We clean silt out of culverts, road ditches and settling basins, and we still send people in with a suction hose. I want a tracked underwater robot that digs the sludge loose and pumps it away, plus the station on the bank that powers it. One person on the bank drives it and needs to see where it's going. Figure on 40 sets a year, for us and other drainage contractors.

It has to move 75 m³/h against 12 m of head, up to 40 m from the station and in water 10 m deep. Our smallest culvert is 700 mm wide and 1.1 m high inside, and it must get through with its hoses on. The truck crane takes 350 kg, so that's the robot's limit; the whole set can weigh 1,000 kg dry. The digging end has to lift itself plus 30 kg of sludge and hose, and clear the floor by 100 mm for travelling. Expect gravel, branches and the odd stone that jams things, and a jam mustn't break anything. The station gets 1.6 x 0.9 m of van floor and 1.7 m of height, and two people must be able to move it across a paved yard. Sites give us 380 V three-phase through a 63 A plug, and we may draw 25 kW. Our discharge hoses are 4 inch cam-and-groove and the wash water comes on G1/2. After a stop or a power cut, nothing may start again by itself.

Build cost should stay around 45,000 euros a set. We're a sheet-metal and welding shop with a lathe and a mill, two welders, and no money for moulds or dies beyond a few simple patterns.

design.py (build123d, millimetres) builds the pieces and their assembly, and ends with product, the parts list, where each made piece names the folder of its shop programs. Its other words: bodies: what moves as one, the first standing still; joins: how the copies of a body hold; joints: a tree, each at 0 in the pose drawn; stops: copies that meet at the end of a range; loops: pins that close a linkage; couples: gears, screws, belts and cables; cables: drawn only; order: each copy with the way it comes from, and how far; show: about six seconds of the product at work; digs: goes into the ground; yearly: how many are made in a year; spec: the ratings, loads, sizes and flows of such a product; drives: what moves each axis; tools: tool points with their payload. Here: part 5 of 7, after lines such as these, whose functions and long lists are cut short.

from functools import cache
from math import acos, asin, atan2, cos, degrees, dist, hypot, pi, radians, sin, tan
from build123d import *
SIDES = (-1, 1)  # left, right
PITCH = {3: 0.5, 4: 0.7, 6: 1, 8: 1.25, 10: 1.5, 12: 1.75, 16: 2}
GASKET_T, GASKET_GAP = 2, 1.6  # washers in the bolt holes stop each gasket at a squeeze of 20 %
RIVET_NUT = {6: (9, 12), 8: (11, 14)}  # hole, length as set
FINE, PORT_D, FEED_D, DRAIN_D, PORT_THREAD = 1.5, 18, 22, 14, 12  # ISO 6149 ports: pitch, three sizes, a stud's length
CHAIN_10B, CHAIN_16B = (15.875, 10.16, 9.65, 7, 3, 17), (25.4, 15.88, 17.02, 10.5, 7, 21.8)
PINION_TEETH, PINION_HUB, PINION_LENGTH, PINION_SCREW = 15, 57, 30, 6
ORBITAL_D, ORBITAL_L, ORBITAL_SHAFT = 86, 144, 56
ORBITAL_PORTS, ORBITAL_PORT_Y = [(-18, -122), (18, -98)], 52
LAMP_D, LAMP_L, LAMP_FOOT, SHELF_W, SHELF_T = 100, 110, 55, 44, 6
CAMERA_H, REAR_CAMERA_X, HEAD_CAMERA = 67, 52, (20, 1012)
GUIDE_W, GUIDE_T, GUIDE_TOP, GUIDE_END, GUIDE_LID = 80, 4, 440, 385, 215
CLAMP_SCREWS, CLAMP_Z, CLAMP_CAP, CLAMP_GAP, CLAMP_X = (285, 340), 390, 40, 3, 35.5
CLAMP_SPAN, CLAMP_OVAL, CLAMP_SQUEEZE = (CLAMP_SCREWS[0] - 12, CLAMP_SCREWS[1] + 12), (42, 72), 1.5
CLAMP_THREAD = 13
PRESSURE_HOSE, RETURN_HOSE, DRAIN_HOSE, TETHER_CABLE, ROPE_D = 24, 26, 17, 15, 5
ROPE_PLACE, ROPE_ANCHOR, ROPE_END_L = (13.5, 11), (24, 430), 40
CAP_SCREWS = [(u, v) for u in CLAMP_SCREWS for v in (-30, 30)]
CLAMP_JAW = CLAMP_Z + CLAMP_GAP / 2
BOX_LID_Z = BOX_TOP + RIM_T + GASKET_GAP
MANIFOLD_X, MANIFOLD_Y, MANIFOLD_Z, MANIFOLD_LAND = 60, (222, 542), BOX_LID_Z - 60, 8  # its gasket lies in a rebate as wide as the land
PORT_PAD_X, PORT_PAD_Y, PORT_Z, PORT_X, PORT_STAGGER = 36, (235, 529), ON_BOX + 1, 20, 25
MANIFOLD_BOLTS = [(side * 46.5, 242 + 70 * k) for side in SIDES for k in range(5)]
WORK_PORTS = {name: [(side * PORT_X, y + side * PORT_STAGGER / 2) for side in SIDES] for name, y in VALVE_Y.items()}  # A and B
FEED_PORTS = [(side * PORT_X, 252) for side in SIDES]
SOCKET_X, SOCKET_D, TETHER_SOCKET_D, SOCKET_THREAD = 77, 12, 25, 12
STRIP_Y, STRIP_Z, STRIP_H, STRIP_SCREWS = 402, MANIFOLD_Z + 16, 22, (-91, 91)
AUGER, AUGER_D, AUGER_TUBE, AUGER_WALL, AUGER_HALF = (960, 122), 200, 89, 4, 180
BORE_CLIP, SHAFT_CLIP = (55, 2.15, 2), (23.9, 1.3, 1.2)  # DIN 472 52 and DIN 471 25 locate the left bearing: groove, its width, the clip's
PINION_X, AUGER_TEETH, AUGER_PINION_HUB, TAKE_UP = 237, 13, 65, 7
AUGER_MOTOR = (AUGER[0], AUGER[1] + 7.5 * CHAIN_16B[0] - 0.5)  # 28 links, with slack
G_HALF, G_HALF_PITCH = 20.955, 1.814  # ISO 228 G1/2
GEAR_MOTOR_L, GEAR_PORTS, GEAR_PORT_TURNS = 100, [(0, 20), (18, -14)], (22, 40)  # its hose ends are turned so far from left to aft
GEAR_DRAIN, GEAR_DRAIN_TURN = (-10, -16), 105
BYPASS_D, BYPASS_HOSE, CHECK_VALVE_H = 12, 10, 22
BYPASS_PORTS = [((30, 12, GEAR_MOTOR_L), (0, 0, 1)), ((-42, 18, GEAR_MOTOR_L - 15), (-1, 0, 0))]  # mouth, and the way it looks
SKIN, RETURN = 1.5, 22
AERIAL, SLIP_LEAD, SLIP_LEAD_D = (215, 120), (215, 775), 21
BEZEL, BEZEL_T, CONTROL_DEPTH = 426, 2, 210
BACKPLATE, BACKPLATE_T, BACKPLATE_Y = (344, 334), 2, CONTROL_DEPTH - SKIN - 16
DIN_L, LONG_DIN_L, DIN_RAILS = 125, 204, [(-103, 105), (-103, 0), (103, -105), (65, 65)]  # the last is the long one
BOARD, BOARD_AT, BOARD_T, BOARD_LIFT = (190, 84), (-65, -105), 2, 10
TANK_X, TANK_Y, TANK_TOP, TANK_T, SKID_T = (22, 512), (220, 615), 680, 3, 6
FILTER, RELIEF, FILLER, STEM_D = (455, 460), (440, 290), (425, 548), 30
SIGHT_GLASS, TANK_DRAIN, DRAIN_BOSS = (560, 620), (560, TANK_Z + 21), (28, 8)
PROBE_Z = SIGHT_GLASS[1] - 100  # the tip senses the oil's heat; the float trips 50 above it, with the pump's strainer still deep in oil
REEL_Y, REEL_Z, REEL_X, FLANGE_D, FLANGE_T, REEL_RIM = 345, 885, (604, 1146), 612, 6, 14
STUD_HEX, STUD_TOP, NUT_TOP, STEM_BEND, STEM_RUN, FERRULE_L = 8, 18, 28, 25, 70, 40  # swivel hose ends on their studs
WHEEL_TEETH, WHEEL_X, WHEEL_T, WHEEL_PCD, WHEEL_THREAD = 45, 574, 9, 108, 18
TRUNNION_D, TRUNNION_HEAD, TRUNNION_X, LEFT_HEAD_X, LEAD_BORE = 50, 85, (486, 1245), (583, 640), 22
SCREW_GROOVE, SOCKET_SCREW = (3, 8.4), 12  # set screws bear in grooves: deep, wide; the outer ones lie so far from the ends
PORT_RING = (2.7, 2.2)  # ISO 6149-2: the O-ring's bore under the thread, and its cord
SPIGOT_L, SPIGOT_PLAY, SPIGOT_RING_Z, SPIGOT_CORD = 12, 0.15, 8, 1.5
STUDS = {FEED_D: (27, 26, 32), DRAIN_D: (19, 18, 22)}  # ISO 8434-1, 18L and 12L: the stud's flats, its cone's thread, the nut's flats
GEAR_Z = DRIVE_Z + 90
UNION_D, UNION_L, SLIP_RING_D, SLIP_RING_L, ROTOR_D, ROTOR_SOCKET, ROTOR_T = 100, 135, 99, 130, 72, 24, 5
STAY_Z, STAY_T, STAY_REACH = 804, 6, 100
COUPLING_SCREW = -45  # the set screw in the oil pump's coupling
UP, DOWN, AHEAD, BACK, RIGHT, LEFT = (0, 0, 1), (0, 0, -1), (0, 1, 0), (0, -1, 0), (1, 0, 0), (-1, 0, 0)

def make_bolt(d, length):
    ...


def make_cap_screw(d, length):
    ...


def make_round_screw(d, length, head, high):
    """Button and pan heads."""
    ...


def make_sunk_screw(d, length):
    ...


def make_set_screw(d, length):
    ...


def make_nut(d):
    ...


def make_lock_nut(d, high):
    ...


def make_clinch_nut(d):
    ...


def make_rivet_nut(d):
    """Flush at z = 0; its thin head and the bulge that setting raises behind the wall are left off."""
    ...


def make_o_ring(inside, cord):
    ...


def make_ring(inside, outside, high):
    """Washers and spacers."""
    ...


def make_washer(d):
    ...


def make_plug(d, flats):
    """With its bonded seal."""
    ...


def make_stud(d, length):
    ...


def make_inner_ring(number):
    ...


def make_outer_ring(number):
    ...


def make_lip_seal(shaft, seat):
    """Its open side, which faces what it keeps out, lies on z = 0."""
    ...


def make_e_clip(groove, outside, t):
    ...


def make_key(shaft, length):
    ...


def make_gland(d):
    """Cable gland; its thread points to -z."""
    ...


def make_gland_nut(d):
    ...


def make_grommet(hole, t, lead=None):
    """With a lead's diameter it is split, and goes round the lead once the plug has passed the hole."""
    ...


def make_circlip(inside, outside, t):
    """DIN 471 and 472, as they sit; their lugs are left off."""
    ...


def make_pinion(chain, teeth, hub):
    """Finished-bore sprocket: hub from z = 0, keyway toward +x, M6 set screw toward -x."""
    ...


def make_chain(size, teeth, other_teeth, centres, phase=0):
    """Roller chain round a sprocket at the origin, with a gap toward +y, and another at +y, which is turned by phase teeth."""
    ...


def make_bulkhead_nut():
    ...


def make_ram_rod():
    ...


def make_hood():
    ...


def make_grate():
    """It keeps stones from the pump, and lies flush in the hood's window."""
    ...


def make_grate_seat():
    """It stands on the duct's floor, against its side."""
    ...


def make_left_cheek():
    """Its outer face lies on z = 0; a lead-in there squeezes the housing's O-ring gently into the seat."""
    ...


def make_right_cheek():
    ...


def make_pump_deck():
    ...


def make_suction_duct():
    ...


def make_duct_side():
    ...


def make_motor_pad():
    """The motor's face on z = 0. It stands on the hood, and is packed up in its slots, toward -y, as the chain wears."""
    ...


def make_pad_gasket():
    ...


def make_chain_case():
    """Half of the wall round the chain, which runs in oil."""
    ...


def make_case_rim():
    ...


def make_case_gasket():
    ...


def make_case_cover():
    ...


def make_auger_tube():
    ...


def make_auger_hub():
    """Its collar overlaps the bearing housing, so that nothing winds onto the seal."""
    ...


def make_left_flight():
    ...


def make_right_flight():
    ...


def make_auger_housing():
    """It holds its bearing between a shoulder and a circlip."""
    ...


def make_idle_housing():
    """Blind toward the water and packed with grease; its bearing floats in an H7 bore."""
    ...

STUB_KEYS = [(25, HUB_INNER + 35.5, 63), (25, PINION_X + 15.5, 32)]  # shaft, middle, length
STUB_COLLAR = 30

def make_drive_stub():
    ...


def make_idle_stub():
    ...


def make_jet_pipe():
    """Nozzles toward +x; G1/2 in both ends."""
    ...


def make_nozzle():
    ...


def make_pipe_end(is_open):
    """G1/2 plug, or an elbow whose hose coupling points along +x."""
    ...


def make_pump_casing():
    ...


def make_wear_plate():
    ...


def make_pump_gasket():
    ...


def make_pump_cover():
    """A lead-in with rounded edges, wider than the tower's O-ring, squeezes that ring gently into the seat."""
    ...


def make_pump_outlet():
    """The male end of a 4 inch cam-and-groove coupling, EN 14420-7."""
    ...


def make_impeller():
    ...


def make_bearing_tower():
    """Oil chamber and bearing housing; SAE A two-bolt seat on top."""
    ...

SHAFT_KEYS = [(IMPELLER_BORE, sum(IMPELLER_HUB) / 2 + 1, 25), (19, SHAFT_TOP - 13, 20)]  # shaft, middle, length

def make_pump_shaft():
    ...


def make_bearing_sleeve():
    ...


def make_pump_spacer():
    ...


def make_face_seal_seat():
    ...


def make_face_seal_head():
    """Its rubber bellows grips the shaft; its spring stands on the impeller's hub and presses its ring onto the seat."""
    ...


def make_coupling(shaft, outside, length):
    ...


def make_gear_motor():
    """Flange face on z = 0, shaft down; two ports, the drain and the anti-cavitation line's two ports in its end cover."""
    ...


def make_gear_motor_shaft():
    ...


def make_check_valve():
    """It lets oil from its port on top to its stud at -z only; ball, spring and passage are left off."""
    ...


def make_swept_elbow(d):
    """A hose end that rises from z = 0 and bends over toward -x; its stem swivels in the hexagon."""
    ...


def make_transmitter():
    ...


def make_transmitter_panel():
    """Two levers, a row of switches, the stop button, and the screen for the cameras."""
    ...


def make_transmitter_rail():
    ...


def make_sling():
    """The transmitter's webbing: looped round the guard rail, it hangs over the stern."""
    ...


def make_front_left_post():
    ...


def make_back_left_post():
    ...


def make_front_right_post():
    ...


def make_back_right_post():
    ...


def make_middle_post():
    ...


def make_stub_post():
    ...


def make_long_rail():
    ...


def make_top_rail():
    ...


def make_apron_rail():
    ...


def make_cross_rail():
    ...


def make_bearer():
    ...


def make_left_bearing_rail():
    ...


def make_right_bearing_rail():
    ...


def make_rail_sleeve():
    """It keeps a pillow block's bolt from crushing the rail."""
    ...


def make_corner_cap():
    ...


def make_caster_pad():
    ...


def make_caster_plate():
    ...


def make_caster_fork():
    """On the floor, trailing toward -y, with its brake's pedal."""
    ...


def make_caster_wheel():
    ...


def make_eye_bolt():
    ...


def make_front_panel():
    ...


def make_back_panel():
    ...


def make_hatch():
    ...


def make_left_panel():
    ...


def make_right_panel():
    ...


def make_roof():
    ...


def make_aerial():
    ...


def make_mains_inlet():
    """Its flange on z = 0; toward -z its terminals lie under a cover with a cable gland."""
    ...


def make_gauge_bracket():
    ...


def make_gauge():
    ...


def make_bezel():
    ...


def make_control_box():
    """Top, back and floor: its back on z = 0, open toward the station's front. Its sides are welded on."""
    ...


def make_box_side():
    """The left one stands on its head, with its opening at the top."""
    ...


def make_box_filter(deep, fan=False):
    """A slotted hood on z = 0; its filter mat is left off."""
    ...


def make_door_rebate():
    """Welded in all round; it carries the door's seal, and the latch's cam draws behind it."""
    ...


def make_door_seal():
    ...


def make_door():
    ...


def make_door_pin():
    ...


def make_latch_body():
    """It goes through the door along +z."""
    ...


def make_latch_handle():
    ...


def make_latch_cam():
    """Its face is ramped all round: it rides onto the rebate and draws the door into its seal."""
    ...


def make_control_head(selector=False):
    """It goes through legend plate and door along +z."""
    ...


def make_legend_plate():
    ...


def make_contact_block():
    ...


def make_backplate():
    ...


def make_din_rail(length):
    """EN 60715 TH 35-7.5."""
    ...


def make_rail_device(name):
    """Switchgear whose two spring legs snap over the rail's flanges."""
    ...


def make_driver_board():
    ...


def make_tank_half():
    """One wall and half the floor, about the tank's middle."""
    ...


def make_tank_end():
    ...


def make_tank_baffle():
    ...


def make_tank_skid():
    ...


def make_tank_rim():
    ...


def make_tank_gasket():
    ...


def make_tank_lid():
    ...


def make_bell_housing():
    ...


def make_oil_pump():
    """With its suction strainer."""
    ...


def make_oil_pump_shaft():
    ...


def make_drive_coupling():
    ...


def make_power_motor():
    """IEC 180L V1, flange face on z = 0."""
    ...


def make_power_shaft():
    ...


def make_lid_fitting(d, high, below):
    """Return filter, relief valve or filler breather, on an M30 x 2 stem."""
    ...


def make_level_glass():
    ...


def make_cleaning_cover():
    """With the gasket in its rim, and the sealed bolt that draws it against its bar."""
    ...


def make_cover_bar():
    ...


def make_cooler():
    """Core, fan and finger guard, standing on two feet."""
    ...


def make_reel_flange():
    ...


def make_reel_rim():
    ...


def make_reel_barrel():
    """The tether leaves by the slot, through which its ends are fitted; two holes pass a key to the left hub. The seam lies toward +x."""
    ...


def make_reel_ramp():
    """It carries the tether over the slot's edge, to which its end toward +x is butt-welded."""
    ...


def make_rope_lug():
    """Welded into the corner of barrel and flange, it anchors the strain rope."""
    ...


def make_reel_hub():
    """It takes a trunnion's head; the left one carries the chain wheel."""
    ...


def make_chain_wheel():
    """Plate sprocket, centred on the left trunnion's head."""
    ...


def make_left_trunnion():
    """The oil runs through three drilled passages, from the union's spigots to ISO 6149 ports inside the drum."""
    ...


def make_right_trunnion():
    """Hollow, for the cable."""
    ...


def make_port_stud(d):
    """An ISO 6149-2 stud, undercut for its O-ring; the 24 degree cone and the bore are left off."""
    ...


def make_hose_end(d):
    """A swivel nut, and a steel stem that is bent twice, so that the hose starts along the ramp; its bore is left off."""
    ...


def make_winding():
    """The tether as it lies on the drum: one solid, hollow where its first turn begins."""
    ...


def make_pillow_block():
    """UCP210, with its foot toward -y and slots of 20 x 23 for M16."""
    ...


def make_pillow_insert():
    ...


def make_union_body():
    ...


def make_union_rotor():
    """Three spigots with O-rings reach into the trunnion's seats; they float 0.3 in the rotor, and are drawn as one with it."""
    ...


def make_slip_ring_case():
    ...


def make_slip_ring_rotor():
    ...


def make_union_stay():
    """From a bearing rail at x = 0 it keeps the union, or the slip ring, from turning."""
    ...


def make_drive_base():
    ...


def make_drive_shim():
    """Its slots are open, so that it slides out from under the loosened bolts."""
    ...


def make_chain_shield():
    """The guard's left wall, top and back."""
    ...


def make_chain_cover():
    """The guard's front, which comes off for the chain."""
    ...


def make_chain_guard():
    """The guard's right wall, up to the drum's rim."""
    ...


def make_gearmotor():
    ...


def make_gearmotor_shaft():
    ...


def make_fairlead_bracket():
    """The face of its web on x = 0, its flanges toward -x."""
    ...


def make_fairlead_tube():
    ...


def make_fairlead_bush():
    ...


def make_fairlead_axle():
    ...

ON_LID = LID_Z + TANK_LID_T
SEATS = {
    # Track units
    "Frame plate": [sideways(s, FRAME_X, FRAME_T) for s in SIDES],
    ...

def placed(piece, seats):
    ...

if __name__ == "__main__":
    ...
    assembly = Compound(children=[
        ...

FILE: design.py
        *placed(make_ram_rod(), SEATS["Ram rod"]),  # Ram rod
        *placed(make_hood(), SEATS["Hood"]),  # Hood
        *placed(make_left_cheek(), SEATS["Left cheek"]),  # Left cheek
        *placed(make_right_cheek(), SEATS["Right cheek"]),  # Right cheek
        *placed(make_pump_deck(), SEATS["Pump deck"]),  # Pump deck
        *placed(make_suction_duct(), SEATS["Suction duct"]),  # Suction duct
        *placed(make_duct_side(), SEATS["Duct side"]),  # Duct side
        *placed(make_grate_seat(), SEATS["Grate seat"]),  # Grate seat
        *placed(make_grate(), SEATS["Grate"]),  # Grate
        *placed(make_sunk_screw(8, 30), SEATS["Grate screw"]),  # Grate screw
        *placed(make_motor_pad(), SEATS["Motor pad"]),  # Motor pad
        *placed(make_pad_gasket(), SEATS["Pad gasket"]),  # Pad gasket
        *placed(make_washer(8), SEATS["Pad washer"]),  # Pad washer
        *placed(make_bolt(8, 20), SEATS["Pad bolt"]),  # Pad bolt
        *placed(make_auger_tube(), SEATS["Auger tube"]),  # Auger tube
        *placed(make_auger_hub(), SEATS["Auger hub"]),  # Auger hub
        *placed(make_right_flight(), SEATS["Right flight"]),  # Right flight
        *placed(make_left_flight(), SEATS["Left flight"]),  # Left flight
        *placed(make_drive_stub(), SEATS["Drive stub"]),  # Drive stub
        *placed(make_idle_stub(), SEATS["Idle stub"]),  # Idle stub
        *placed(make_key(25, STUB_KEYS[0][2]), SEATS["Stub key"]),  # Stub key
        *placed(make_key(25, STUB_KEYS[1][2]), SEATS["Pinion key"]),  # Pinion key
        *placed(make_set_screw(8, 30), SEATS["Stub screw"]),  # Stub screw
        *placed(make_auger_housing(), SEATS["Auger housing"]),  # Auger housing
        *placed(make_idle_housing(), SEATS["Idle housing"]),  # Idle housing
        *placed(make_circlip(47, BORE_CLIP[0], BORE_CLIP[2]), SEATS["Housing clip"]),  # Housing clip
        *placed(make_circlip(SHAFT_CLIP[0], 29, SHAFT_CLIP[2]), SEATS["Stub clip"]),  # Stub clip
        *placed(make_o_ring(64, 2), SEATS["Housing ring"]),  # Housing ring
        *placed(make_bolt(6, 12), SEATS["Housing bolt"]),  # Housing bolt
        *placed(make_inner_ring(6205), SEATS["Main bearing inner"]),  # Main bearing inner
        *placed(make_outer_ring(6205), SEATS["Main bearing outer"]),  # Main bearing outer
        *placed(make_lip_seal(STUB_COLLAR, 52.2), SEATS["Inner auger seal"]),  # Inner auger seal
        *placed(make_lip_seal(25, 42), SEATS["Outer auger seal"]),  # Outer auger seal
        *placed(make_pinion(CHAIN_16B, AUGER_TEETH, AUGER_PINION_HUB), SEATS["Auger pinion"]),  # Auger pinion
        *placed(make_pinion(CHAIN_10B, PINION_TEETH, PINION_HUB), SEATS["Pinion"]),  # Pinion
        *placed(make_set_screw(6, 16), SEATS["Pinion screw"]),  # Pinion screw
        *placed(make_chain(CHAIN_16B, AUGER_TEETH, AUGER_TEETH, AUGER_MOTOR[1] - AUGER[1], 0.5), SEATS["Auger chain"]),  # Auger chain
        *placed(make_chain_case(), SEATS["Chain case"]),  # Chain case
        *placed(make_case_rim(), SEATS["Case rim"]),  # Case rim
        *placed(make_case_gasket(), SEATS["Case gasket"]),  # Case gasket
        *placed(make_washer(6), SEATS["Case washer"]),  # Case washer
        *placed(make_case_cover(), SEATS["Case cover"]),  # Case cover
        *placed(make_plug(12, 17), SEATS["Case plug"]),  # Case plug
        *placed(make_bolt(6, 12), SEATS["Case bolt"]),  # Case bolt
        *placed(make_jet_pipe(), SEATS["Jet pipe"]),  # Jet pipe
        *placed(make_nozzle(), SEATS["Nozzle"]),  # Nozzle
        *placed(make_pipe_end(False), SEATS["Jet plug"]),  # Jet plug
        *placed(make_pipe_end(True), SEATS["Jet coupling"]),  # Jet coupling
        *placed(make_pump_casing(), SEATS["Pump casing"]),  # Pump casing
        *placed(make_wear_plate(), SEATS["Wear plate"]),  # Wear plate
        *placed(make_sunk_screw(6, 12), SEATS["Wear plate screw"]),  # Wear plate screw
        *placed(make_pump_gasket(), SEATS["Pump gasket"]),  # Pump gasket
        *placed(make_pump_cover(), SEATS["Pump cover"]),  # Pump cover
        *placed(make_pump_outlet(), SEATS["Pump outlet"]),  # Pump outlet
        *placed(make_bolt(10, 90), SEATS["Casing bolt"]),  # Casing bolt
        *placed(make_ring(10.5, 18, GASKET_GAP), SEATS["Casing washer"]),  # Casing washer
        *placed(make_bearing_tower(), SEATS["Bearing tower"]),  # Bearing tower
        *placed(make_bolt(10, 25), SEATS["Tower bolt"]),  # Tower bolt
        *placed(make_o_ring(91, 2), SEATS["Spigot ring"]),  # Spigot ring
        *placed(make_o_ring(82, 2), SEATS["Pilot ring"]),  # Pilot ring
        *placed(make_set_screw(10, 10), SEATS["Oil plug"]),  # Oil plug
        *placed(make_pump_shaft(), SEATS["Pump shaft"]),  # Pump shaft
        *placed(make_impeller(), SEATS["Impeller"]),  # Impeller
        *placed(make_key(SHAFT_KEYS[0][0], SHAFT_KEYS[0][2]), SEATS["Impeller key"]),  # Impeller key
        *placed(make_key(SHAFT_KEYS[1][0], SHAFT_KEYS[1][2]), SEATS["Coupling key"]),  # Coupling key
        *placed(make_lock_nut(16, 19.6), SEATS["Impeller nut"]),  # Impeller nut
        *placed(make_face_seal_seat(), SEATS["Face seal seat"]),  # Face seal seat
        *placed(make_face_seal_head(), SEATS["Face seal head"]),  # Face seal head
        *placed(make_lip_seal(25, 47), SEATS["Oil seal"]),  # Oil seal
        *placed(make_bearing_sleeve(), SEATS["Bearing sleeve"]),  # Bearing sleeve
        *placed(make_pump_spacer(), SEATS["Pump spacer"]),  # Pump spacer
        *placed(make_coupling(19, 38, 52), SEATS["Pump coupling"]),  # Pump coupling
        *placed(make_gear_motor(), SEATS["Gear motor"]),  # Gear motor
        *placed(make_gear_motor_shaft(), SEATS["Gear motor shaft"]),  # Gear motor shaft
        *placed(make_cap_screw(10, 30), SEATS["Gear motor bolt"]),  # Gear motor bolt
        *placed(make_swept_elbow(PORT_D), SEATS["Swept elbow"]),  # Swept elbow
        *placed(make_swept_elbow(DRAIN_D), SEATS["Drain elbow"]),  # Drain elbow
        *placed(make_check_valve(), SEATS["Check valve"]),  # Check valve
        *placed(make_swept_elbow(BYPASS_D), SEATS["Bypass elbow"]),  # Bypass elbow
        *placed(make_transmitter(), SEATS["Transmitter"]),  # Transmitter
        *placed(make_transmitter_panel(), SEATS["Transmitter panel"]),  # Transmitter panel
        *placed(make_transmitter_rail(), SEATS["Transmitter rail"]),  # Transmitter rail
        *placed(make_sling(), SEATS["Transmitter strap"]),  # Transmitter strap
        *placed(make_front_left_post(), SEATS["Front left post"]),  # Front left post
        *placed(make_back_left_post(), SEATS["Back left post"]),  # Back left post
        *placed(make_front_right_post(), SEATS["Front right post"]),  # Front right post
        *placed(make_back_right_post(), SEATS["Back right post"]),  # Back right post
        *placed(make_middle_post(), SEATS["Middle post"]),  # Middle post
        *placed(make_stub_post(), SEATS["Stub post"]),  # Stub post
        *placed(make_long_rail(), SEATS["Long rail"]),  # Long rail
        *placed(make_top_rail(), SEATS["Top rail"]),  # Top rail
        *placed(make_apron_rail(), SEATS["Apron rail"]),  # Apron rail
        *placed(make_cross_rail(), SEATS["Cross rail"]),  # Cross rail
        *placed(make_bearer(), SEATS["Bearer"]),  # Bearer
        *placed(make_left_bearing_rail(), SEATS["Left bearing rail"]),  # Left bearing rail
        *placed(make_right_bearing_rail(), SEATS["Right bearing rail"]),  # Right bearing rail
        *placed(make_rail_sleeve(), SEATS["Rail sleeve"]),  # Rail sleeve
        *placed(make_corner_cap(), SEATS["Corner cap"]),  # Corner cap
        *placed(make_caster_pad(), SEATS["Caster pad"]),  # Caster pad
        *placed(make_caster_plate(), SEATS["Brake caster plate"]),  # Brake caster plate
        *placed(make_caster_fork(), SEATS["Brake caster fork"]),  # Brake caster fork
        *placed(make_caster_wheel(), SEATS["Brake caster wheel"]),  # Brake caster wheel
        *placed(make_bolt(8, 12), SEATS["Caster bolt"]),  # Caster bolt
        *placed(make_rivet_nut(6), SEATS["Panel nut"]),  # Panel nut
        *placed(make_rivet_nut(8), SEATS["Bearer nut"]),  # Bearer nut
        *placed(make_eye_bolt(), SEATS["Eye bolt"]),  # Eye bolt
        *placed(make_front_panel(), SEATS["Front panel"]),  # Front panel
        *placed(make_back_panel(), SEATS["Back panel"]),  # Back panel
        *placed(make_left_panel(), SEATS["Left panel"]),  # Left panel
        *placed(make_right_panel(), SEATS["Right panel"]),  # Right panel
        *placed(make_roof(), SEATS["Roof"]),  # Roof
        *placed(make_aerial(), SEATS["Aerial"]),  # Aerial
        *placed(make_hatch(), SEATS["Hatch"]),  # Hatch
        *placed(make_clinch_nut(6), SEATS["Hatch nut"]),  # Hatch nut
        *placed(make_bolt(6, 10), SEATS["Hatch bolt"]),  # Hatch bolt
        *placed(make_grommet(SLIP_LEAD_D, SKIN), SEATS["Panel grommet"]),  # Panel grommet
        *placed(make_bolt(6, 16), SEATS["Panel bolt"]),  # Panel bolt
        *placed(make_round_screw(6, 16, 10.5, 3.3), SEATS["End panel screw"]),  # End panel screw
        *placed(make_gauge_bracket(), SEATS["Gauge bracket"]),  # Gauge bracket
        *placed(make_mains_inlet(), SEATS["Mains inlet"]),  # Mains inlet
        *placed(make_bolt(6, 16), SEATS["Inlet bolt"]),  # Inlet bolt
        *placed(make_lock_nut(6, 7), SEATS["Inlet nut"]),  # Inlet nut
        *placed(make_gauge(), SEATS["Gauge"]),  # Gauge
        *placed(make_bulkhead_nut(), SEATS["Lock nut"]),  # Lock nut
        *placed(make_bezel(), SEATS["Bezel"]),  # Bezel
        *placed(make_control_box(), SEATS["Control box"]),  # Control box
        *placed(make_box_side(), SEATS["Box side"]),  # Box side
        *placed(make_box_filter(18), SEATS["Exit filter"]),  # Exit filter
        *placed(make_box_filter(42, True), SEATS["Filter fan"]),  # Filter fan
        *placed(make_round_screw(4, 8, 8, 3.1), SEATS["Vent screw"]),  # Vent screw
        *placed(make_clinch_nut(4), SEATS["Vent nut"]),  # Vent nut
        *placed(make_door_rebate(), SEATS["Door rebate"]),  # Door rebate
        *placed(make_door_seal(), SEATS["Door seal"]),  # Door seal
        *placed(make_door(), SEATS["Door"]),  # Door
        *placed(make_door_pin(), SEATS["Door pin"]),  # Door pin
        *placed(make_washer(6), SEATS["Door washer"]),  # Door washer
        *placed(make_e_clip(5, 11, 0.7), SEATS["Door clip"]),  # Door clip
        *placed(make_latch_body(), SEATS["Latch body"]),  # Latch body
        *placed(make_latch_handle(), SEATS["Latch handle"]),  # Latch handle
        *placed(make_latch_cam(), SEATS["Latch cam"]),  # Latch cam
        *placed(make_legend_plate(), SEATS["Legend plate"]),  # Legend plate
        *placed(make_control_head(), SEATS["Red button"]),  # Red button
        *placed(make_control_head(), SEATS["Green button"]),  # Green button
        *placed(make_control_head(True), SEATS["Selector"]),  # Selector
        *placed(make_contact_block(), SEATS["Contact block"]),  # Contact block
        *placed(make_gland(16), SEATS["Lead gland"]),  # Lead gland
        *placed(make_gland_nut(16), SEATS["Lead gland nut"]),  # Lead gland nut
        *placed(make_gland(25), SEATS["Tether gland"]),  # Tether gland
        *placed(make_gland_nut(25), SEATS["Tether gland nut"]),  # Tether gland nut
        *placed(make_gland(32), SEATS["Mains gland"]),  # Mains gland
        *placed(make_gland_nut(32), SEATS["Mains gland nut"]),  # Mains gland nut
        *placed(make_ring(6, 8.7, CONTROL_DEPTH - SKIN - BACKPLATE_Y), SEATS["Backplate standoff"]),  # Backplate standoff
        *placed(make_backplate(), SEATS["Backplate"]),  # Backplate
        *placed(make_bolt(6, 12), SEATS["Backplate bolt"]),  # Backplate bolt
        *placed(make_stud(6, 16), SEATS["Earth stud"]),  # Earth stud
        *placed(make_ring(6.4, 11, 0.7), SEATS["Earth washer"]),  # Earth washer
        *placed(make_nut(6), SEATS["Earth nut"]),  # Earth nut
        *placed(make_din_rail(DIN_L), SEATS["DIN rail"]),  # DIN rail
        *placed(make_din_rail(LONG_DIN_L), SEATS["Long DIN rail"]),  # Long DIN rail
        *placed(make_round_screw(4, 8, 8, 3.1), SEATS["Rail screw"]),  # Rail screw
        *placed(make_clinch_nut(4), SEATS["Rail nut"]),  # Rail nut
        *placed(make_rail_device("Main breaker"), SEATS["Main breaker"]),  # Main breaker
        *placed(make_rail_device("Branch breaker"), SEATS["Branch breaker"]),  # Branch breaker
        *placed(make_rail_device("Fan breaker"), SEATS["Fan breaker"]),  # Fan breaker
        *placed(make_rail_device("Phase monitor"), SEATS["Phase monitor"]),  # Phase monitor
        *placed(make_rail_device("Motor starter"), SEATS["Motor starter"]),  # Motor starter
        *placed(make_rail_device("Reel inverter"), SEATS["Reel inverter"]),  # Reel inverter
        *placed(make_rail_device("Safety relay"), SEATS["Safety relay"]),  # Safety relay
        *placed(make_rail_device("Supply unit"), SEATS["Supply unit"]),  # Supply unit
        *placed(make_rail_device("Lamp relay"), SEATS["Lamp relay"]),  # Lamp relay
        *placed(make_rail_device("Receiver"), SEATS["Receiver"]),  # Receiver
        *placed(make_rail_device("Terminal row"), SEATS["Terminal row"]),  # Terminal row
        *placed(make_rail_device("Fuse row"), SEATS["Fuse row"]),  # Fuse row
        *placed(make_rail_device("Tether terminals"), SEATS["Tether terminals"]),  # Tether terminals
        *placed(make_ring(3, 4.2, BOARD_LIFT), SEATS["Board standoff"]),  # Board standoff
        *placed(make_driver_board(), SEATS["Driver board"]),  # Driver board
        *placed(make_round_screw(3, 6, 5.6, 2.4), SEATS["Board screw"]),  # Board screw
        *placed(make_tank_half(), SEATS["Tank half"]),  # Tank half
        *placed(make_tank_end(), SEATS["Tank end"]),  # Tank end
        *placed(make_tank_baffle(), SEATS["Tank baffle"]),  # Tank baffle
        *placed(make_tank_skid(), SEATS["Tank skid"]),  # Tank skid
        *placed(make_tank_rim(), SEATS["Tank rim"]),  # Tank rim
        *placed(make_tank_gasket(), SEATS["Tank gasket"]),  # Tank gasket
        *placed(make_washer(8), SEATS["Tank washer"]),  # Tank washer
        *placed(make_tank_lid(), SEATS["Tank lid"]),  # Tank lid
        *placed(make_bolt(8, 30), SEATS["Tank lid bolt"]),  # Tank lid bolt
        *placed(make_bolt(8, 25), SEATS["Skid bolt"]),  # Skid bolt
        *placed(make_level_glass(), SEATS["Level glass"]),  # Level glass
        *placed(make_ring(PORT_D, DRAIN_BOSS[0], 2 * DRAIN_BOSS[1]), SEATS["Drain boss"]),  # Drain boss
        *placed(make_plug(PORT_D, 24), SEATS["Drain plug"]),  # Drain plug

        *placed(make_cleaning_cover(), SEATS["Cleaning cover"]),  # Cleaning cover
        *placed(make_cover_bar(), SEATS["Cover bar"]),  # Cover bar
        *placed(make_bell_housing(), SEATS["Bell housing"]),  # Bell housing
        *placed(make_oil_pump(), SEATS["Oil pump"]),  # Oil pump
        *placed(make_oil_pump_shaft(), SEATS["Oil pump shaft"]),  # Oil pump shaft
        *placed(make_drive_coupling(), SEATS["Drive coupling"]),  # Drive coupling
        *placed(make_set_screw(10, 20), SEATS["Coupling screw"]),  # Coupling screw
        *placed(make_power_motor(), SEATS["Power motor"]),  # Power motor
        *placed(make_power_shaft(), SEATS["Power shaft"]),  # Power shaft
        *placed(make_bolt(16, 50), SEATS["Power motor bolt"]),  # Power motor bolt
        *placed(make_lid_fitting(76, 110, 230), SEATS["Return filter"]),  # Return filter
        *placed(make_lid_fitting(60, 80, 120), SEATS["Relief valve"]),  # Relief valve
        *placed(make_lid_fitting(70, 55, ON_LID - PROBE_Z), SEATS["Filler breather"]),  # Filler breather
        *placed(make_cooler(), SEATS["Cooler"]),  # Cooler
        *placed(make_bolt(8, 20), SEATS["Cooler bolt"]),  # Cooler bolt
        *placed(make_reel_flange(), SEATS["Reel flange"]),  # Reel flange
        *placed(make_reel_rim(), SEATS["Reel rim"]),  # Reel rim
        *placed(make_reel_barrel(), SEATS["Reel barrel"]),  # Reel barrel
        *placed(make_reel_ramp(), SEATS["Reel ramp"]),  # Reel ramp
        *placed(make_rope_lug(), SEATS["Rope lug"]),  # Rope lug
        *placed(make_reel_hub(), SEATS["Reel hub"]),  # Reel hub
        *placed(make_set_screw(8, 20), SEATS["Hub screw"]),  # Hub screw
        *placed(make_left_trunnion(), SEATS["Left trunnion"]),  # Left trunnion
        *placed(make_right_trunnion(), SEATS["Right trunnion"]),  # Right trunnion
        *placed(make_port_stud(FEED_D), SEATS["Feed stud"]),  # Feed stud
        *placed(make_port_stud(DRAIN_D), SEATS["Drain stud"]),  # Drain stud
        *placed(make_o_ring(FEED_D - PORT_RING[0], PORT_RING[1]), SEATS["Feed stud ring"]),  # Feed stud ring
        *placed(make_o_ring(DRAIN_D - PORT_RING[0], PORT_RING[1]), SEATS["Drain stud ring"]),  # Drain stud ring
        *placed(make_hose_end(PRESSURE_HOSE), SEATS["Hose end"]),  # Hose end
        *placed(make_hose_end(RETURN_HOSE), SEATS["Return hose end"]),  # Return hose end
        *placed(make_hose_end(DRAIN_HOSE), SEATS["Drain hose end"]),  # Drain hose end
        *placed(make_o_ring(10.5, SPIGOT_CORD), SEATS["Feed spigot ring"]),  # Feed spigot ring
        *placed(make_o_ring(7.5, SPIGOT_CORD), SEATS["Drain spigot ring"]),  # Drain spigot ring
        *placed(make_winding(), SEATS["Winding"]),  # Winding
        *placed(make_chain_wheel(), SEATS["Chain wheel"]),  # Chain wheel
        *placed(make_bolt(10, 25), SEATS["Chain wheel bolt"]),  # Chain wheel bolt
        *placed(make_chain(CHAIN_10B, PINION_TEETH, WHEEL_TEETH, REEL_Z - GEAR_Z), SEATS["Reel chain"]),  # Reel chain
        *placed(make_pillow_block(), SEATS["Pillow block"]),  # Pillow block
        *placed(make_pillow_insert(), SEATS["Pillow insert"]),  # Pillow insert
        *placed(make_washer(16), SEATS["Pillow washer"]),  # Pillow washer
        *placed(make_bolt(16, 90), SEATS["Pillow bolt"]),  # Pillow bolt
        *placed(make_lock_nut(16, 19.6), SEATS["Pillow nut"]),  # Pillow nut
        *placed(make_union_body(), SEATS["Union body"]),  # Union body
        *placed(make_union_rotor(), SEATS["Union rotor"]),  # Union rotor
        *placed(make_slip_ring_case(), SEATS["Slip ring case"]),  # Slip ring case
        *placed(make_slip_ring_rotor(), SEATS["Slip ring rotor"]),  # Slip ring rotor
        *placed(make_set_screw(8, 12), SEATS["Socket screw"]),  # Socket screw
        *placed(make_set_screw(6, 6), SEATS["Ring screw"]),  # Ring screw
        *placed(make_union_stay(), SEATS["Union stay"]),  # Union stay
        *placed(make_bolt(8, 16), SEATS["Stay bolt"]),  # Stay bolt
        *placed(make_drive_base(), SEATS["Drive base"]),  # Drive base
        *placed(make_drive_shim(), SEATS["Drive shim"]),  # Drive shim
        *placed(make_chain_guard(), SEATS["Chain guard"]),  # Chain guard
        *placed(make_chain_shield(), SEATS["Chain shield"]),  # Chain shield
        *placed(make_chain_cover(), SEATS["Chain cover"]),  # Chain cover
        *placed(make_clinch_nut(6), SEATS["Guard nut"]),  # Guard nut
        *placed(make_bolt(6, 10), SEATS["Guard bolt"]),  # Guard bolt
        *placed(make_bolt(8, 30), SEATS["Base bolt"]),  # Base bolt
        *placed(make_gearmotor(), SEATS["Gearmotor"]),  # Gearmotor
        *placed(make_gearmotor_shaft(), SEATS["Gearmotor shaft"]),  # Gearmotor shaft
        *placed(make_bolt(8, 20), SEATS["Gearmotor bolt"]),  # Gearmotor bolt
        *placed(make_fairlead_bracket(), SEATS["Fairlead bracket"]),  # Fairlead bracket
        *placed(make_fairlead_tube(), SEATS["Fairlead tube"]),  # Fairlead tube
        *placed(make_fairlead_bush(), SEATS["Fairlead bush"]),  # Fairlead bush
        *placed(make_fairlead_axle(), SEATS["Fairlead axle"]),  # Fairlead axle
        *placed(make_bolt(8, 16), SEATS["Fairlead bolt"]),  # Fairlead bolt
    ])

# What each piece is

STAINLESS, ZINC, DARK, PUMP_GREY = "stainless steel", "zinc steel", "blackened steel", "#77797a paint"
FRAME_GREY, TEAL, DRUM_BLACK = "#4f5759 paint", "#08b0ac paint", "#23272a paint"
SHAFT_STEEL = "stainless steel 420"  # bought as tempered bar, 500 MPa at yield
ORBITAL = "orbital hydraulic motor 160 cm3, 250 N m at 11.5 MPa, with cross-port relief"
GEAR_MOTOR = "hydraulic gear motor 25 cm3, 57 N m at 16 MPa, case drain to 0.5 MPa"
RAM = "hydraulic cylinder 25/16 x 125 stainless, with pilot-operated check valves"
VALVES = ("valve bank 24 V 0.9 A: four pressure-compensated NG6 proportional solenoid valves, a 60 L/min proportional flow cartridge, "
          "and an 8 MPa reducer for the lift")
LAMP = "underwater LED lamp IP68 24 V 12 W, driver for 18 to 32 V"
FACE_SEAL = "rubber-bellows mechanical seal 25 x 47, silicon carbide faces, seat in a rubber cup"
RADIO_SET = "radio transmitter with 4 inch video screen, guard rail and strap"
BRAKE_CASTER = "swivel castor with total-lock foot brake 75 mm, 300 kg"
BUNDLE_CLAMP = "two-piece hose bundle clamp 42 x 72 with four-way rubber insert"
POWER_MOTOR = "induction motor 380 V 22 kW 1470 rpm, IEC 180L V1"
CAM_LATCH = "quarter-turn cam latch"
PUMP_SET = "pressure-compensated piston pump 52 cm3, 16 MPa, with bell housing and strainer"
TANK_COVER = "oil tank cleaning cover 200 mm with gasket, centre bolt and bar"
PILLOW = "pillow block bearing UCP210"
UNION = "rotary union, three passages, 80 L/min at 16 MPa"
SLIP_RING = "shaft-end slip ring IP65, 24 ways 5 A"
GEARMOTOR = "brake motor 380 V 0.55 kW, helical-bevel geared 50:1"


def made(folder, material="stainless steel 304", finish=STAINLESS):
    return {"folder": folder, "material": material, "finish": finish}


def bought(name, finish=STAINLESS):
    return {"bought": name, "finish": finish}


def thread(male, d, start, end, pitch=None):
    return {"male": male, "d": d, "pitch": pitch or PITCH[d], "from": start, "to": end}


def unit(name, finish, grams, *threads, material=None):
    material = material or ("stainless steel 316" if finish == STAINLESS else "steel C45")
    return {"bought": name, "finish": finish, "material": material, "grams": grams, "threads": list(threads)}


def rubber(name, grams):
    return unit(name, "black rubber", grams, material="rubber NBR")


def circlip(size, grams):
    return {**unit("circlip " + size, "steel", grams, material="stainless spring steel 301"), "flexible": True}


def screwed_in(name, grams, d, length=PORT_THREAD, finish=STAINLESS):
    """A fitting whose fine thread points to -z."""
    return unit(name, finish, grams, thread(True, d, (0, 0, 0), (0, 0, -length), FINE))


def port_stud(name, grams, d):
    return unit(name, ZINC, grams, thread(True, d, (0, 0, -3), (0, 0, -PORT_THREAD), FINE),
                thread(True, STUDS[d][1], (0, 0, STUD_HEX), (0, 0, STUD_TOP), FINE))


def swivel_end(name, grams, d):
    return unit(name, ZINC, grams, thread(False, STUDS[d][1], (0, 0, STUD_HEX + 2), (0, 0, STUD_TOP), FINE))


def port(d, mouth, way=DOWN):
    return thread(False, d, mouth, tuple(m + (PORT_THREAD + 2) * w for m, w in zip(mouth, way)), FINE)


def control(name, finish):
    return unit(name, finish, 20, thread(True, 22, (0, 0, 0), (0, 0, 14), 1.5), material="PA6 V0")


def rivet_nut(d):
    length = RIVET_NUT[d][1]
    return unit(f"knurled rivet nut M{d}, flush head", ZINC, d - 3, thread(False, d, (0, 0, d - length), (0, 0, -length)))


def gland_nut(d):
    return unit(f"gland lock nut M{d} x 1.5", "nickel", d / 3, thread(False, d, (0, 0, 0), (0, 0, 4), FINE), material="brass")


def pinion(size, grams, hub):
    return unit(f"chain sprocket {size}, bore 25", ZINC, grams, thread(False, 6, (-hub / 2, 0, PINION_SCREW), (-12.5, 0, PINION_SCREW)))


def switchgear(name, grams):
    return unit(name, "light grey plastic", grams, material="PA6 V0")


def lid_fitting(name, grams):
    return unit(name, "black paint", grams, thread(True, STEM_D, (0, 0, 0), (0, 0, -14), 2))


def stay_thread(foot):
    drop = REEL_Z - STAY_Z - STAY_T
    return thread(False, 8, (0, -drop, foot), (0, 14 - drop, foot))


MANIFOLD_THREADS = [
    *[port(PORT_D, (*p, PORT_Z)) for ports in WORK_PORTS.values() for p in ports], *[port(FEED_D, (*p, PORT_Z)) for p in FEED_PORTS],
    *[thread(False, 6, (*p, BOX_LID_Z), (*p, BOX_LID_Z - 16)) for p in MANIFOLD_BOLTS],
    *[thread(False, 4, *[(s * x, STRIP_Y + y, STRIP_Z) for x in (MANIFOLD_X, MANIFOLD_X - 8)]) for s in SIDES for y in STRIP_SCREWS],
]
SOCKET_THREADS = [thread(False, 8, (s * ROTOR_D / 2, 0, -SOCKET_SCREW), (s * TRUNNION_D / 2, 0, -SOCKET_SCREW)) for s in SIDES]

PIECES = {
    # Track units
    "Frame plate": made("frame_plate"),
    "Side plate": made("side_plate"),
    "Tie tab": made("tie_tab"),
    "Tie plate": made("tie_plate"),
    "Tie bolt": bought("ISO4017 M10x16", DARK),
    "Tension block": made("tension_block"),
    "Tension screw": bought("ISO4017 M16x130"),
    "Tension nut": bought("ISO4032 M16"),
    "Fork leg": made("fork_leg"),
    "Crosshead": made("crosshead"),
    "Roller": made("roller"),
    "Idler hub": made("idler_hub"),
    "Idler disc": made("idler_disc"),
    "Axle": made("axle", SHAFT_STEEL),
    "Axle ring": bought("ORING 14x2", "black rubber"),
    "Axle spacer": made("axle_spacer", SHAFT_STEEL),
    "Bearing spacer": made("bearing_spacer"),
    "Wheel bearing inner": bought("BEARING 6003"),
    "Wheel bearing outer": bought("BEARING 6003"),
    "Wheel seal": rubber("double lip seal 25 x 35 x 7 NBR, pressure type for 0.5 MPa", 6),
    "Stud washer": bought("ISO7089 M16"),
    "Stud nut": bought("ISO4032 M16"),
    "Axle washer": unit("heavy washer DIN 7349, 8.4 x 21 x 4", STAINLESS, 9),
    "Outer axle bolt": bought("ISO4017 M8x25", DARK),
    "Orbital motor": unit(ORBITAL, "black paint", 6200, *[port(PORT_D, (x, -ORBITAL_PORT_Y, z), AHEAD) for x, z in ORBITAL_PORTS]),
    "Orbital shaft": unit(ORBITAL, "steel", 500, thread(False, 8, (0, 0, ORBITAL_SHAFT), (0, 0, ORBITAL_SHAFT - 18))),
    "Motor screw": bought("ISO4762 M12x30"),
    "Sprocket hub": made("sprocket_hub", SHAFT_STEEL),
    "Sprocket": made("sprocket", "wear steel 450 HB", "black paint"),
    "Sprocket bolt": bought("ISO4017 M8x25"),
    "End washer": made("end_washer"),
    "End bolt": bought("ISO4017 M8x25"),
    "Track": rubber("rubber track belt 130 x 72 x 27, steel cord and cores", 9500),
    # Hull
    "Hull floor": made("hull_floor"),
    "Left side": made("left_side"),
    "Right side": made("right_side"),
    "Rear wall": made("rear_wall"),
    "Front wall": made("front_wall"),
    "Cross member": made("cross_member"),
    "Frame pad": made("frame_pad"),
    "Frame bolt": bought("ISO4017 M10x20"),
    "Rear cover": made("rear_cover"),
    "Front cover": made("front_cover"),
    "Deck strap": made("deck_strap"),
    "Shoulder strap": made("shoulder_strap"),
    "Deck screw": bought("ISO7380 M6x12"),
    "Deck nut": {**bought("CLINCH M6"), "material": "hardened stainless steel A286"},  # harder than the 304 sheet it is pressed into
    "Post": made("post"),
    "Post cap": made("post_cap"),
    "Rear lug": made("rear_lug"),
    "Front lug": made("front_lug"),
    "Rear bracket": made("rear_bracket"),
    "Front bracket": made("front_bracket"),
    "Lamp": unit(LAMP, STAINLESS, 900, thread(False, 8, (0, -LAMP_FOOT, 0), (0, 14 - LAMP_FOOT, 0))),
    "Lamp lens": unit(LAMP, "#3a4258 plastic", 60, material="glass"),
    "Camera": unit("underwater tilt camera IP68 24 V (12 to 32) 4 W", STAINLESS, 800,
                   thread(False, 8, (0, -CAMERA_H, 0), (0, 14 - CAMERA_H, 0))),
    "Foot bolt": bought("ISO4017 M8x16"),
    "Tether tray": made("tether_tray"),
    "Guide cheek": made("guide_cheek"),
    "Guide foot": made("guide_foot"),
    "Guide web": made("guide_web"),
    "Guide lid": made("guide_lid"),
    "Swivel boss": made("swivel_boss"),
    "Swivel pin": made("swivel_pin", SHAFT_STEEL),
    "Tether clamp": unit(BUNDLE_CLAMP, "aluminium", 480,
                         *[thread(False, 8, (u, 0, GUIDE_TOP), (u, 0, GUIDE_TOP - CLAMP_THREAD)) for u in CLAMP_SCREWS],
                         *[thread(False, 6, (*p, CLAMP_JAW), (*p, CLAMP_JAW + 16)) for p in CAP_SCREWS],
                         thread(False, 8, (CLAMP_SPAN[1], *ROPE_ANCHOR), (CLAMP_SPAN[1] - 14, *ROPE_ANCHOR)), material="aluminium 6061-T6"),
    "Clamp cap": unit(BUNDLE_CLAMP, "aluminium", 260, material="aluminium 6061-T6"),
    "Clamp insert": rubber(BUNDLE_CLAMP, 130),
    "Cap screw": bought("ISO4762 M6x55"),
    "Clamp screw": bought("ISO7380 M8x16", DARK),
    "Rope end": unit("swage stud M8 for 5 mm wire rope", STAINLESS, 20, thread(True, 8, (0, 0, 0), (0, 0, -12))),
    "Tether grommet": rubber("grommet 74 x 4", 15),
    "Lead grommet": rubber("split grommet 32 x 4 for a 6 mm lead", 8),
    "Lift grommet": rubber("grommet 16 x 4", 2),
    "Hose grommet": rubber("grommet 42 x 4", 8),
    "Bulkhead elbow": unit("bulkhead elbow M18 x 1.5 with hose end", STAINLESS, 240, thread(True, PORT_D, (0, 0, 0), (0, 0, -24), 1.5)),
    "Bulkhead nut": unit("lock nut M18 x 1.5", STAINLESS, 12, thread(False, PORT_D, (0, 0, 0), (0, 0, 6), 1.5)),
    # Valve box
    "Valve tray": made("valve_tray"),
    "Valve end": made("valve_end"),
    "Valve rim": made("valve_rim"),
    "Valve gasket": made("valve_gasket", "rubber NBR", "black rubber"),
    "Valve lid washer": bought("ISO7089 M6"),
    "Valve lid": made("valve_lid"),
    "Valve lid bolt": bought("ISO4017 M6x16"),
    "Valve box bolt": bought("ISO4017 M8x20"),
    "Valve box nut": bought("ISO7040 M8"),
    "Manifold": unit(VALVES, "aluminium", 6200, *MANIFOLD_THREADS, material="aluminium 6061-T6"),
    "Solenoid valve": unit(VALVES, "dark grey paint", 1700),
    "Flow valve": unit(VALVES, "dark grey paint", 700),
    "Manifold gasket": made("manifold_gasket", "rubber NBR", "black rubber"),
    "Manifold bolt": bought("ISO4017 M6x20"),
    "Port elbow": screwed_in("adjustable stud elbow ISO 6149 M18 x 1.5 with O-ring", 110, PORT_D),
    "Port tee": screwed_in("adjustable branch tee ISO 6149 M18 x 1.5 with O-ring", 140, PORT_D),
    "Feed coupling": screwed_in("flat-face coupling ISO 16028 on an O-ring stud elbow ISO 6149 M22 x 1.5", 620, FEED_D),
    "Lead connector": screwed_in("wet-mate connector 4 ways, socket M12 x 1.5 and right-angle plug", 45, SOCKET_D),
    "Tether connector": screwed_in("wet-mate connector 24 ways, socket M25 x 1.5 and right-angle plug", 260, TETHER_SOCKET_D),
    "Terminal strip": unit("terminal strip 12 x 2 way 10 A", "white plastic", 70, material="PA6"),
    "Strip screw": bought("ISO7045 M4x8"),
    # Head lift
    "Pivot bracket": made("pivot_bracket"),
    "Pivot boss": made("pivot_boss"),
    "Pivot pin": made("pivot_pin"),
    "Pivot bolt": bought("ISO4017 M12x55"),
    "Bolt cap": unit("protective cap for M12 heads", "#c0281e plastic", 4, material="LDPE"),
    "Pivot bush": made("pivot_bush", "phosphor bronze", "bronze"),
    "Lift arm": made("lift_arm"),
    "Arm boss": made("arm_boss"),
    "Arm spacer": made("arm_spacer"),
    "Ram lug": made("ram_lug"),
    "Ram pin": made("ram_pin"),
    "Rod pin": made("rod_pin"),
    "Pin clip": bought("DIN6799 12"),
    "Ram barrel": unit(RAM, STAINLESS, 750),
    "Ram rod": unit(RAM, STAINLESS, 600),
    # Hood and auger
    "Hood": made("hood"),
    "Left cheek": made("left_cheek"),
    "Right cheek": made("right_cheek"),
    "Pump deck": made("pump_deck"),
    "Suction duct": made("suction_duct"),
    "Duct side": made("duct_side"),
    "Grate seat": made("grate_seat"),
    "Grate": made("grate"),
    "Grate screw": bought("ISO10642 M8x30"),
    "Motor pad": made("motor_pad"),
    "Pad gasket": made("pad_gasket", "rubber NBR", "black rubber"),
    "Pad washer": bought("ISO7089 M8"),
    "Pad bolt": bought("ISO4017 M8x20"),
    "Auger tube": made("auger_tube"),
    "Auger hub": made("auger_hub"),
    "Right flight": made("right_flight"),  # right-handed, on the left half
    "Left flight": made("left_flight"),  # left-handed, on the right half
    "Drive stub": made("drive_stub", SHAFT_STEEL),
    "Idle stub": made("idle_stub", SHAFT_STEEL),
    "Stub key": unit("parallel key DIN 6885 A 8 x 7 x 63", STAINLESS, 27),
    "Pinion key": unit("parallel key DIN 6885 A 8 x 7 x 32", "steel", 13),
    "Stub screw": bought("ISO4026 M8x30"),
    "Auger housing": made("auger_housing"),
    "Idle housing": made("idle_housing"),
    "Housing clip": circlip("DIN 472, 52 x 2", 8),
    "Stub clip": circlip("DIN 471, 25 x 1.2", 2),
    "Housing ring": bought("ORING 64x2", "black rubber"),
    "Housing bolt": bought("ISO4017 M6x12"),
    "Main bearing inner": bought("BEARING 6205"),
    "Main bearing outer": bought("BEARING 6205"),
    "Inner auger seal": rubber("double lip seal 30 x 52 x 7 NBR, pressure type for 0.5 MPa", 15),
    "Outer auger seal": rubber("lip seal 25 x 42 x 7 NBR", 10),
    "Auger pinion": pinion("16B-1, 13 teeth", 1200, AUGER_PINION_HUB),
    "Pinion": pinion("10B-1, 15 teeth", 560, PINION_HUB),
    "Pinion screw": bought("ISO4026 M6x16"),
    "Auger chain": unit("roller chain 16B-1, 28 links, 60 kN", DARK, 1900),
    "Chain case": made("chain_case"),
    "Case rim": made("case_rim"),
    "Case gasket": made("case_gasket", "rubber NBR", "black rubber"),
    "Case washer": bought("ISO7089 M6"),
    "Case cover": made("case_cover"),
    "Case plug": screwed_in("hexagon plug M12 x 1.5 with bonded seal", 25, 12, 9),
    "Case bolt": bought("ISO4017 M6x12"),
    "Jet pipe": made("jet_pipe"),
    "Nozzle": unit("jet nozzle M8, 1.5 mm", STAINLESS, 9, thread(True, 8, (0, 0, 0), (0, 0, -5))),
    "Jet plug": unit("hexagon plug G1/2", STAINLESS, 70, thread(True, G_HALF, (0, 0, 0), (0, 0, -12), G_HALF_PITCH)),
    "Jet coupling": unit("water hose elbow G1/2", STAINLESS, 110, thread(True, G_HALF, (0, 0, 0), (0, 0, -12), G_HALF_PITCH)),
    # Slurry pump
    "Pump casing": made("pump_casing", "cast iron", PUMP_GREY),
    "Wear plate": made("wear_plate", "wear steel 450 HB", "steel"),
    "Wear plate screw": bought("ISO10642 M6x12"),
    "Pump gasket": made("pump_gasket", "rubber NBR", "black rubber"),
    "Pump cover": made("pump_cover"),
    "Pump outlet": made("pump_outlet"),
    "Casing bolt": bought("ISO4017 M10x90"),
    "Casing washer": unit("small washer ISO 7092, 10.5 x 18 x 1.6", STAINLESS, 2),
    "Bearing tower": made("bearing_tower", "cast iron", PUMP_GREY),
    "Tower bolt": bought("ISO4017 M10x25"),
    "Spigot ring": bought("ORING 91x2", "black rubber"),
    "Pilot ring": bought("ORING 82x2", "black rubber"),
    "Oil plug": bought("ISO4026 M10x10"),
    "Pump shaft": made("pump_shaft", SHAFT_STEEL),
    "Impeller": made("impeller", "stainless steel 316", STAINLESS),
    "Impeller key": unit("parallel key DIN 6885 A 6 x 6 x 25", STAINLESS, 7),
    "Coupling key": unit("parallel key DIN 6885 A 6 x 6 x 20", "steel", 5),
    "Impeller nut": bought("ISO7040 M16"),
    "Face seal seat": unit(FACE_SEAL, "black rubber", 40, material="rubber FKM"),
    "Face seal head": unit(FACE_SEAL, "black rubber", 60, material="rubber FKM"),
    "Oil seal": rubber("double lip seal 25 x 47 x 7 NBR", 13),
    "Bearing sleeve": made("bearing_sleeve"),
    "Pump spacer": made("pump_spacer"),
    "Pump coupling": unit("keyed sleeve coupling 19 x 52", "steel", 330),
    "Gear motor": unit(GEAR_MOTOR, PUMP_GREY, 4800,
                       *[thread(False, PORT_D, (x, y, GEAR_MOTOR_L), (x, y, GEAR_MOTOR_L - 14), 1.5) for x, y in GEAR_PORTS],
                       port(DRAIN_D, (*GEAR_DRAIN, GEAR_MOTOR_L)), *[port(BYPASS_D, mouth, -Vector(out)) for mouth, out in BYPASS_PORTS]),
    "Gear motor shaft": unit(GEAR_MOTOR, "steel", 180),
    "Gear motor bolt": bought("ISO4762 M10x30"),
    "Swept elbow": screwed_in("swept hose end M18 x 1.5, 45 degrees", 210, PORT_D),
    "Drain elbow": screwed_in("swept hose end M14 x 1.5, 90 degrees", 100, DRAIN_D),
    "Check valve": unit("screw-in check valve M12 x 1.5, 25 MPa, opens at 0.02 MPa", STAINLESS, 40,
                        thread(True, BYPASS_D, (0, 0, 0), (0, 0, -PORT_THREAD), FINE), port(BYPASS_D, (0, 0, CHECK_VALVE_H))),
    "Bypass elbow": screwed_in("swept hose end M12 x 1.5, 90 degrees", 55, BYPASS_D),
    # Transmitter
    "Transmitter": unit(RADIO_SET, "#f04a1a plastic", 1300, material="PA6-GF30"),
    "Transmitter panel": unit(RADIO_SET, "black plastic", 350, material="PA6-GF30"),
    "Transmitter rail": unit(RADIO_SET, "aluminium", 250, material="aluminium 6061-T6"),
    "Transmitter strap": unit(RADIO_SET, "black rubber", 60, material="fabric"),
    # Station frame
    "Front left post": made("front_left_post", "mild steel S235", FRAME_GREY),
    "Back left post": made("back_left_post", "mild steel S235", FRAME_GREY),
    "Front right post": made("front_right_post", "mild steel S235", FRAME_GREY),
    "Back right post": made("back_right_post", "mild steel S235", FRAME_GREY),
    "Middle post": made("middle_post", "mild steel S235", FRAME_GREY),
    "Stub post": made("stub_post", "mild steel S235", FRAME_GREY),
    "Long rail": made("long_rail", "mild steel S235", FRAME_GREY),
    "Top rail": made("top_rail", "mild steel S235", FRAME_GREY),
    "Apron rail": made("apron_rail", "mild steel S235", FRAME_GREY),
    "Cross rail": made("cross_rail", "mild steel S235", FRAME_GREY),
    "Bearer": made("bearer", "mild steel S235", FRAME_GREY),
    "Left bearing rail": made("left_bearing_rail", "mild steel S235", FRAME_GREY),
    "Right bearing rail": made("right_bearing_rail", "mild steel S235", FRAME_GREY),
    "Rail sleeve": made("rail_sleeve", "mild steel S235", FRAME_GREY),
    "Corner cap": made("corner_cap", "mild steel S235", FRAME_GREY),
    "Caster pad": made("caster_pad", "mild steel S235", FRAME_GREY),
    "Brake caster plate": unit(BRAKE_CASTER, "dark grey paint", 260),
    "Brake caster fork": unit(BRAKE_CASTER, "dark grey paint", 520),
    "Brake caster wheel": unit(BRAKE_CASTER, "black plastic", 300, material="PA6-GF30"),
    "Caster bolt": bought("ISO4017 M8x12", ZINC),
    "Panel nut": rivet_nut(6),
    "Bearer nut": rivet_nut(8),
    "Eye bolt": unit("eye bolt DIN 580 M12", ZINC, 180, thread(True, 12, (0, 0, 0), (0, 0, -20))),
    # Panels
    "Front panel": made("front_panel", "steel DC01", TEAL),
    "Back panel": made("back_panel", "steel DC01", TEAL),
    "Left panel": made("left_panel", "steel DC01", TEAL),
    "Right panel": made("right_panel", "steel DC01", TEAL),
    "Roof": made("roof", "steel DC01", TEAL),
    "Aerial": screwed_in("dual-band dome aerial for radio and video, M16 x 1.5 with seal", 90, 16, finish="chrome"),
    "Hatch": made("hatch", "steel DC01", TEAL),
    "Hatch nut": bought("CLINCH M6", ZINC),
    "Hatch bolt": bought("ISO4017 M6x10", ZINC),
    "Panel grommet": rubber("grommet 21 x 1.5", 3),
    "Panel bolt": bought("ISO4017 M6x16", ZINC),
    "End panel screw": bought("ISO7380 M6x16", ZINC),
    "Gauge bracket": made("gauge_bracket", "mild steel S235", FRAME_GREY),
    "Mains inlet": unit("appliance inlet IEC 60309 380 V 63 A, 3P + E, IP67 with terminal cover", "#c0281e plastic", 450,
                        material="PA6 V0"),
    "Inlet bolt": bought("ISO4017 M6x16", ZINC),
    "Inlet nut": bought("ISO7040 M6", ZINC),
    "Gauge": unit("pressure gauge 63 mm, 25 MPa", "black plastic", 210, thread(True, PORT_D, (0, 0, 0), (0, 0, -16), 1.5)),
    "Lock nut": unit("lock nut M18 x 1.5", STAINLESS, 12, thread(False, PORT_D, (0, 0, 0), (0, 0, 6), 1.5)),
    # Control box
    "Bezel": made("bezel", "steel DC01", TEAL),
    "Control box": made("control_box", "steel DC01", TEAL),
    "Box side": made("box_side", "steel DC01", TEAL),
    "Exit filter": unit("exit filter IP54 150 x 150", "light grey plastic", 160, material="ABS V0"),
    "Filter fan": unit("filter fan IP54 150 x 150, 55 m3/h, 24 V 5 W", "light grey plastic", 420, material="ABS V0"),
    "Vent screw": bought("ISO7045 M4x8", ZINC),
    "Vent nut": bought("CLINCH M4", ZINC),
    "Door rebate": made("door_rebate", "steel DC01", TEAL),
    "Door seal": unit("self-adhesive EPDM sponge seal 14 x 10", "black rubber", 40, material="foam"),
    "Door": made("door", "steel DC01", TEAL),
    "Door pin": made("door_pin"),
    "Door washer": bought("NYLON M6", "white plastic"),
    "Door clip": bought("DIN6799 5"),
    "Latch body": unit(CAM_LATCH, "chrome", 90, thread(True, PORT_D, (0, 0, 0), (0, 0, 16), 1.5)),
    "Latch handle": unit(CAM_LATCH, "chrome", 30),
    "Latch cam": unit(CAM_LATCH, ZINC, 15),
    "Legend plate": unit("legend plate 30 x 45", "black plastic", 2, material="ABS"),
    "Red button": control("red push button head 22 mm", "#d8342c plastic"),
    "Green button": control("green push button head 22 mm", "#0c8a5a plastic"),
    "Selector": control("selector head 22 mm", "black plastic"),
    "Contact block": unit("double contact block 24 V 6 A on its ring nut", "grey plastic", 25, thread(False, 22, (0, 0, 0), (0, 0, 12), 1.5),
                          material="PA6 V0"),
    "Lead gland": screwed_in("IP68 cable gland M16 x 1.5", 20, 16, 8, "nickel"),
    "Lead gland nut": gland_nut(16),
    "Tether gland": screwed_in("IP68 cable gland M25 x 1.5", 55, 25, 8, "nickel"),
    "Tether gland nut": gland_nut(25),
    "Mains gland": screwed_in("IP68 cable gland M32 x 1.5", 85, 32, 8, "nickel"),
    "Mains gland nut": gland_nut(32),
    "Backplate standoff": bought("STANDOFF M6x16", ZINC),
    "Backplate": made("backplate", "galvanised steel DX51D", ZINC),
    "Backplate bolt": bought("ISO4017 M6x12", ZINC),
    "Earth stud": bought("STUD M6x16", ZINC),
    "Earth washer": unit("toothed lock washer DIN 6797 A 6.4", ZINC, 0.3),
    "Earth nut": bought("ISO4032 M6", ZINC),
    "DIN rail": unit("top-hat rail 35 x 7.5 x 125", ZINC, 40),
    "Long DIN rail": unit("top-hat rail 35 x 7.5 x 204", ZINC, 65),
    "Rail screw": bought("ISO7045 M4x8", ZINC),
    "Rail nut": bought("CLINCH M4", ZINC),
    "Main breaker": switchgear("isolating circuit breaker 3-pole 380 V 50 A, curve D", 380),
    "Branch breaker": switchgear("circuit breaker 3-pole 380 V 6 A, curve C", 300),
    "Fan breaker": switchgear("motor protective breaker 3-pole 380 V, set to 0.3 A", 280),
    "Phase monitor": switchgear("phase monitor relay 380 V, with a contact that opens on a lost or reversed phase", 80),
    "Motor starter": switchgear("contactor 50 A with overload relay, holding and auxiliary contacts, wide-range coil 24 V to 60 V", 1400),
    "Reel inverter": switchgear("vector inverter 380 V 0.75 kW with torque limit, motor overload trip, brake output and safe torque off",
                                1100),
    "Safety relay": switchgear("safety relay 24 V (20 to 30), manual reset", 190),
    "Supply unit": switchgear("power supply 380 V to 24 V 10 A, adjustable, set to 28 V", 950),
    "Lamp relay": switchgear("slim relay 24 V (20 to 30), 6 A, holds itself", 35),
    "Receiver": switchgear("radio receiver 24 V: ten PWM outputs, reel command, stop contact, and video sender for two cameras", 450),
    "Terminal row": switchgear("earth terminal blocks 10 mm2, 4 ways", 90),
    "Fuse row": switchgear("fuse terminals 5 x 20 mm, 3 ways: lamps 3.15 A, cameras and fan 1 A, controls 2 A", 60),
    "Tether terminals": switchgear("triple-deck terminal blocks, 36 ways 10 A: 24 for the tether, 8 for the tank", 300),
    "Board standoff": bought("STANDOFF M3x10", ZINC),
    "Driver board": made("driver_board", "FR4", "green plastic"),
    "Board screw": bought("ISO7045 M3x6", ZINC),
    # Power unit
    "Tank half": made("tank_half", "mild steel S235", FRAME_GREY),
    "Tank end": made("tank_end", "mild steel S235", FRAME_GREY),
    "Tank baffle": made("tank_baffle", "mild steel S235", FRAME_GREY),
    "Tank skid": made("tank_skid", "mild steel S235", FRAME_GREY),
    "Tank rim": made("tank_rim", "mild steel S235", FRAME_GREY),
    "Tank gasket": made("tank_gasket", "rubber NBR", "black rubber"),
    "Tank washer": bought("ISO7089 M8", ZINC),
    "Tank lid": made("tank_lid", "mild steel S235", FRAME_GREY),
    "Tank lid bolt": bought("ISO4017 M8x30", ZINC),
    "Skid bolt": bought("ISO4017 M8x25", ZINC),
    "Level glass": unit("oil level glass M18 x 1.5 with seal", "brass", 35, thread(True, PORT_D, (0, 0, 0), (0, 0, -12), 1.5)),
    "Drain boss": unit("weld socket M18 x 1.5", FRAME_GREY, 45, port(PORT_D, (0, 0, 2 * DRAIN_BOSS[1])), material="mild steel S235"),
    "Drain plug": screwed_in("magnetic drain plug M18 x 1.5 with bonded seal", 50, PORT_D, 9, ZINC),
    "Cleaning cover": unit(TANK_COVER, ZINC, 1100, thread(True, 12, (0, 0, 0), (0, 0, -TANK_T - 12))),
    "Cover bar": unit(TANK_COVER, ZINC, 670, thread(False, 12, (0, 0, -TANK_T), (0, 0, -TANK_T - 12))),
    "Bell housing": unit(PUMP_SET, "aluminium", 7000, material="aluminium A356"),
    "Oil pump": unit(PUMP_SET, "black paint", 24000),
    "Oil pump shaft": unit(PUMP_SET, "steel", 500),
    "Drive coupling": unit("jaw coupling 325 N m, keyed bores 48 and 25", "steel", 4200,
                           thread(False, 10, (-47.5, 0, COUPLING_SCREW), (-24, 0, COUPLING_SCREW))),
    "Coupling screw": bought("ISO4026 M10x20", DARK),
    "Power motor": unit(POWER_MOTOR, "#2a5a9a paint", 182000, material="cast iron"),
    "Power shaft": unit(POWER_MOTOR, "steel", 3000),
    "Power motor bolt": bought("ISO4017 M16x50", ZINC),
    "Return filter": lid_fitting("return oil filter 120 L/min, 10 micron", 1600),
    "Relief valve": lid_fitting("safety valve 18 MPa with 24 V standby solenoid and pressure switch", 2100),
    "Filler breather": lid_fitting("filler breather with level and temperature switch on a 190 mm probe", 350),
    "Cooler": unit("oil cooler 0.3 kW/K with guarded fan 380 V 90 W", "black paint", 11000, material="aluminium 3003-H14"),
    "Cooler bolt": bought("ISO4017 M8x20", ZINC),
    # Reel
    "Reel flange": made("reel_flange", "mild steel S235", DRUM_BLACK),
    "Reel rim": made("reel_rim", "mild steel S235", DRUM_BLACK),
    "Reel barrel": made("reel_barrel", "mild steel S235", DRUM_BLACK),
    "Reel ramp": made("reel_ramp", "mild steel S235", DRUM_BLACK),
    "Rope lug": made("rope_lug", "mild steel S235", DRUM_BLACK),
    "Reel hub": made("reel_hub", "mild steel S235", DRUM_BLACK),
    "Hub screw": bought("ISO4026 M8x20", DARK),
    "Left trunnion": made("left_trunnion", "structural steel S355", DARK),
    "Right trunnion": made("right_trunnion", "structural steel S355", DARK),
    "Feed stud": port_stud("stud ISO 6149-2 M22 x 1.5 to 18L", 75, FEED_D),
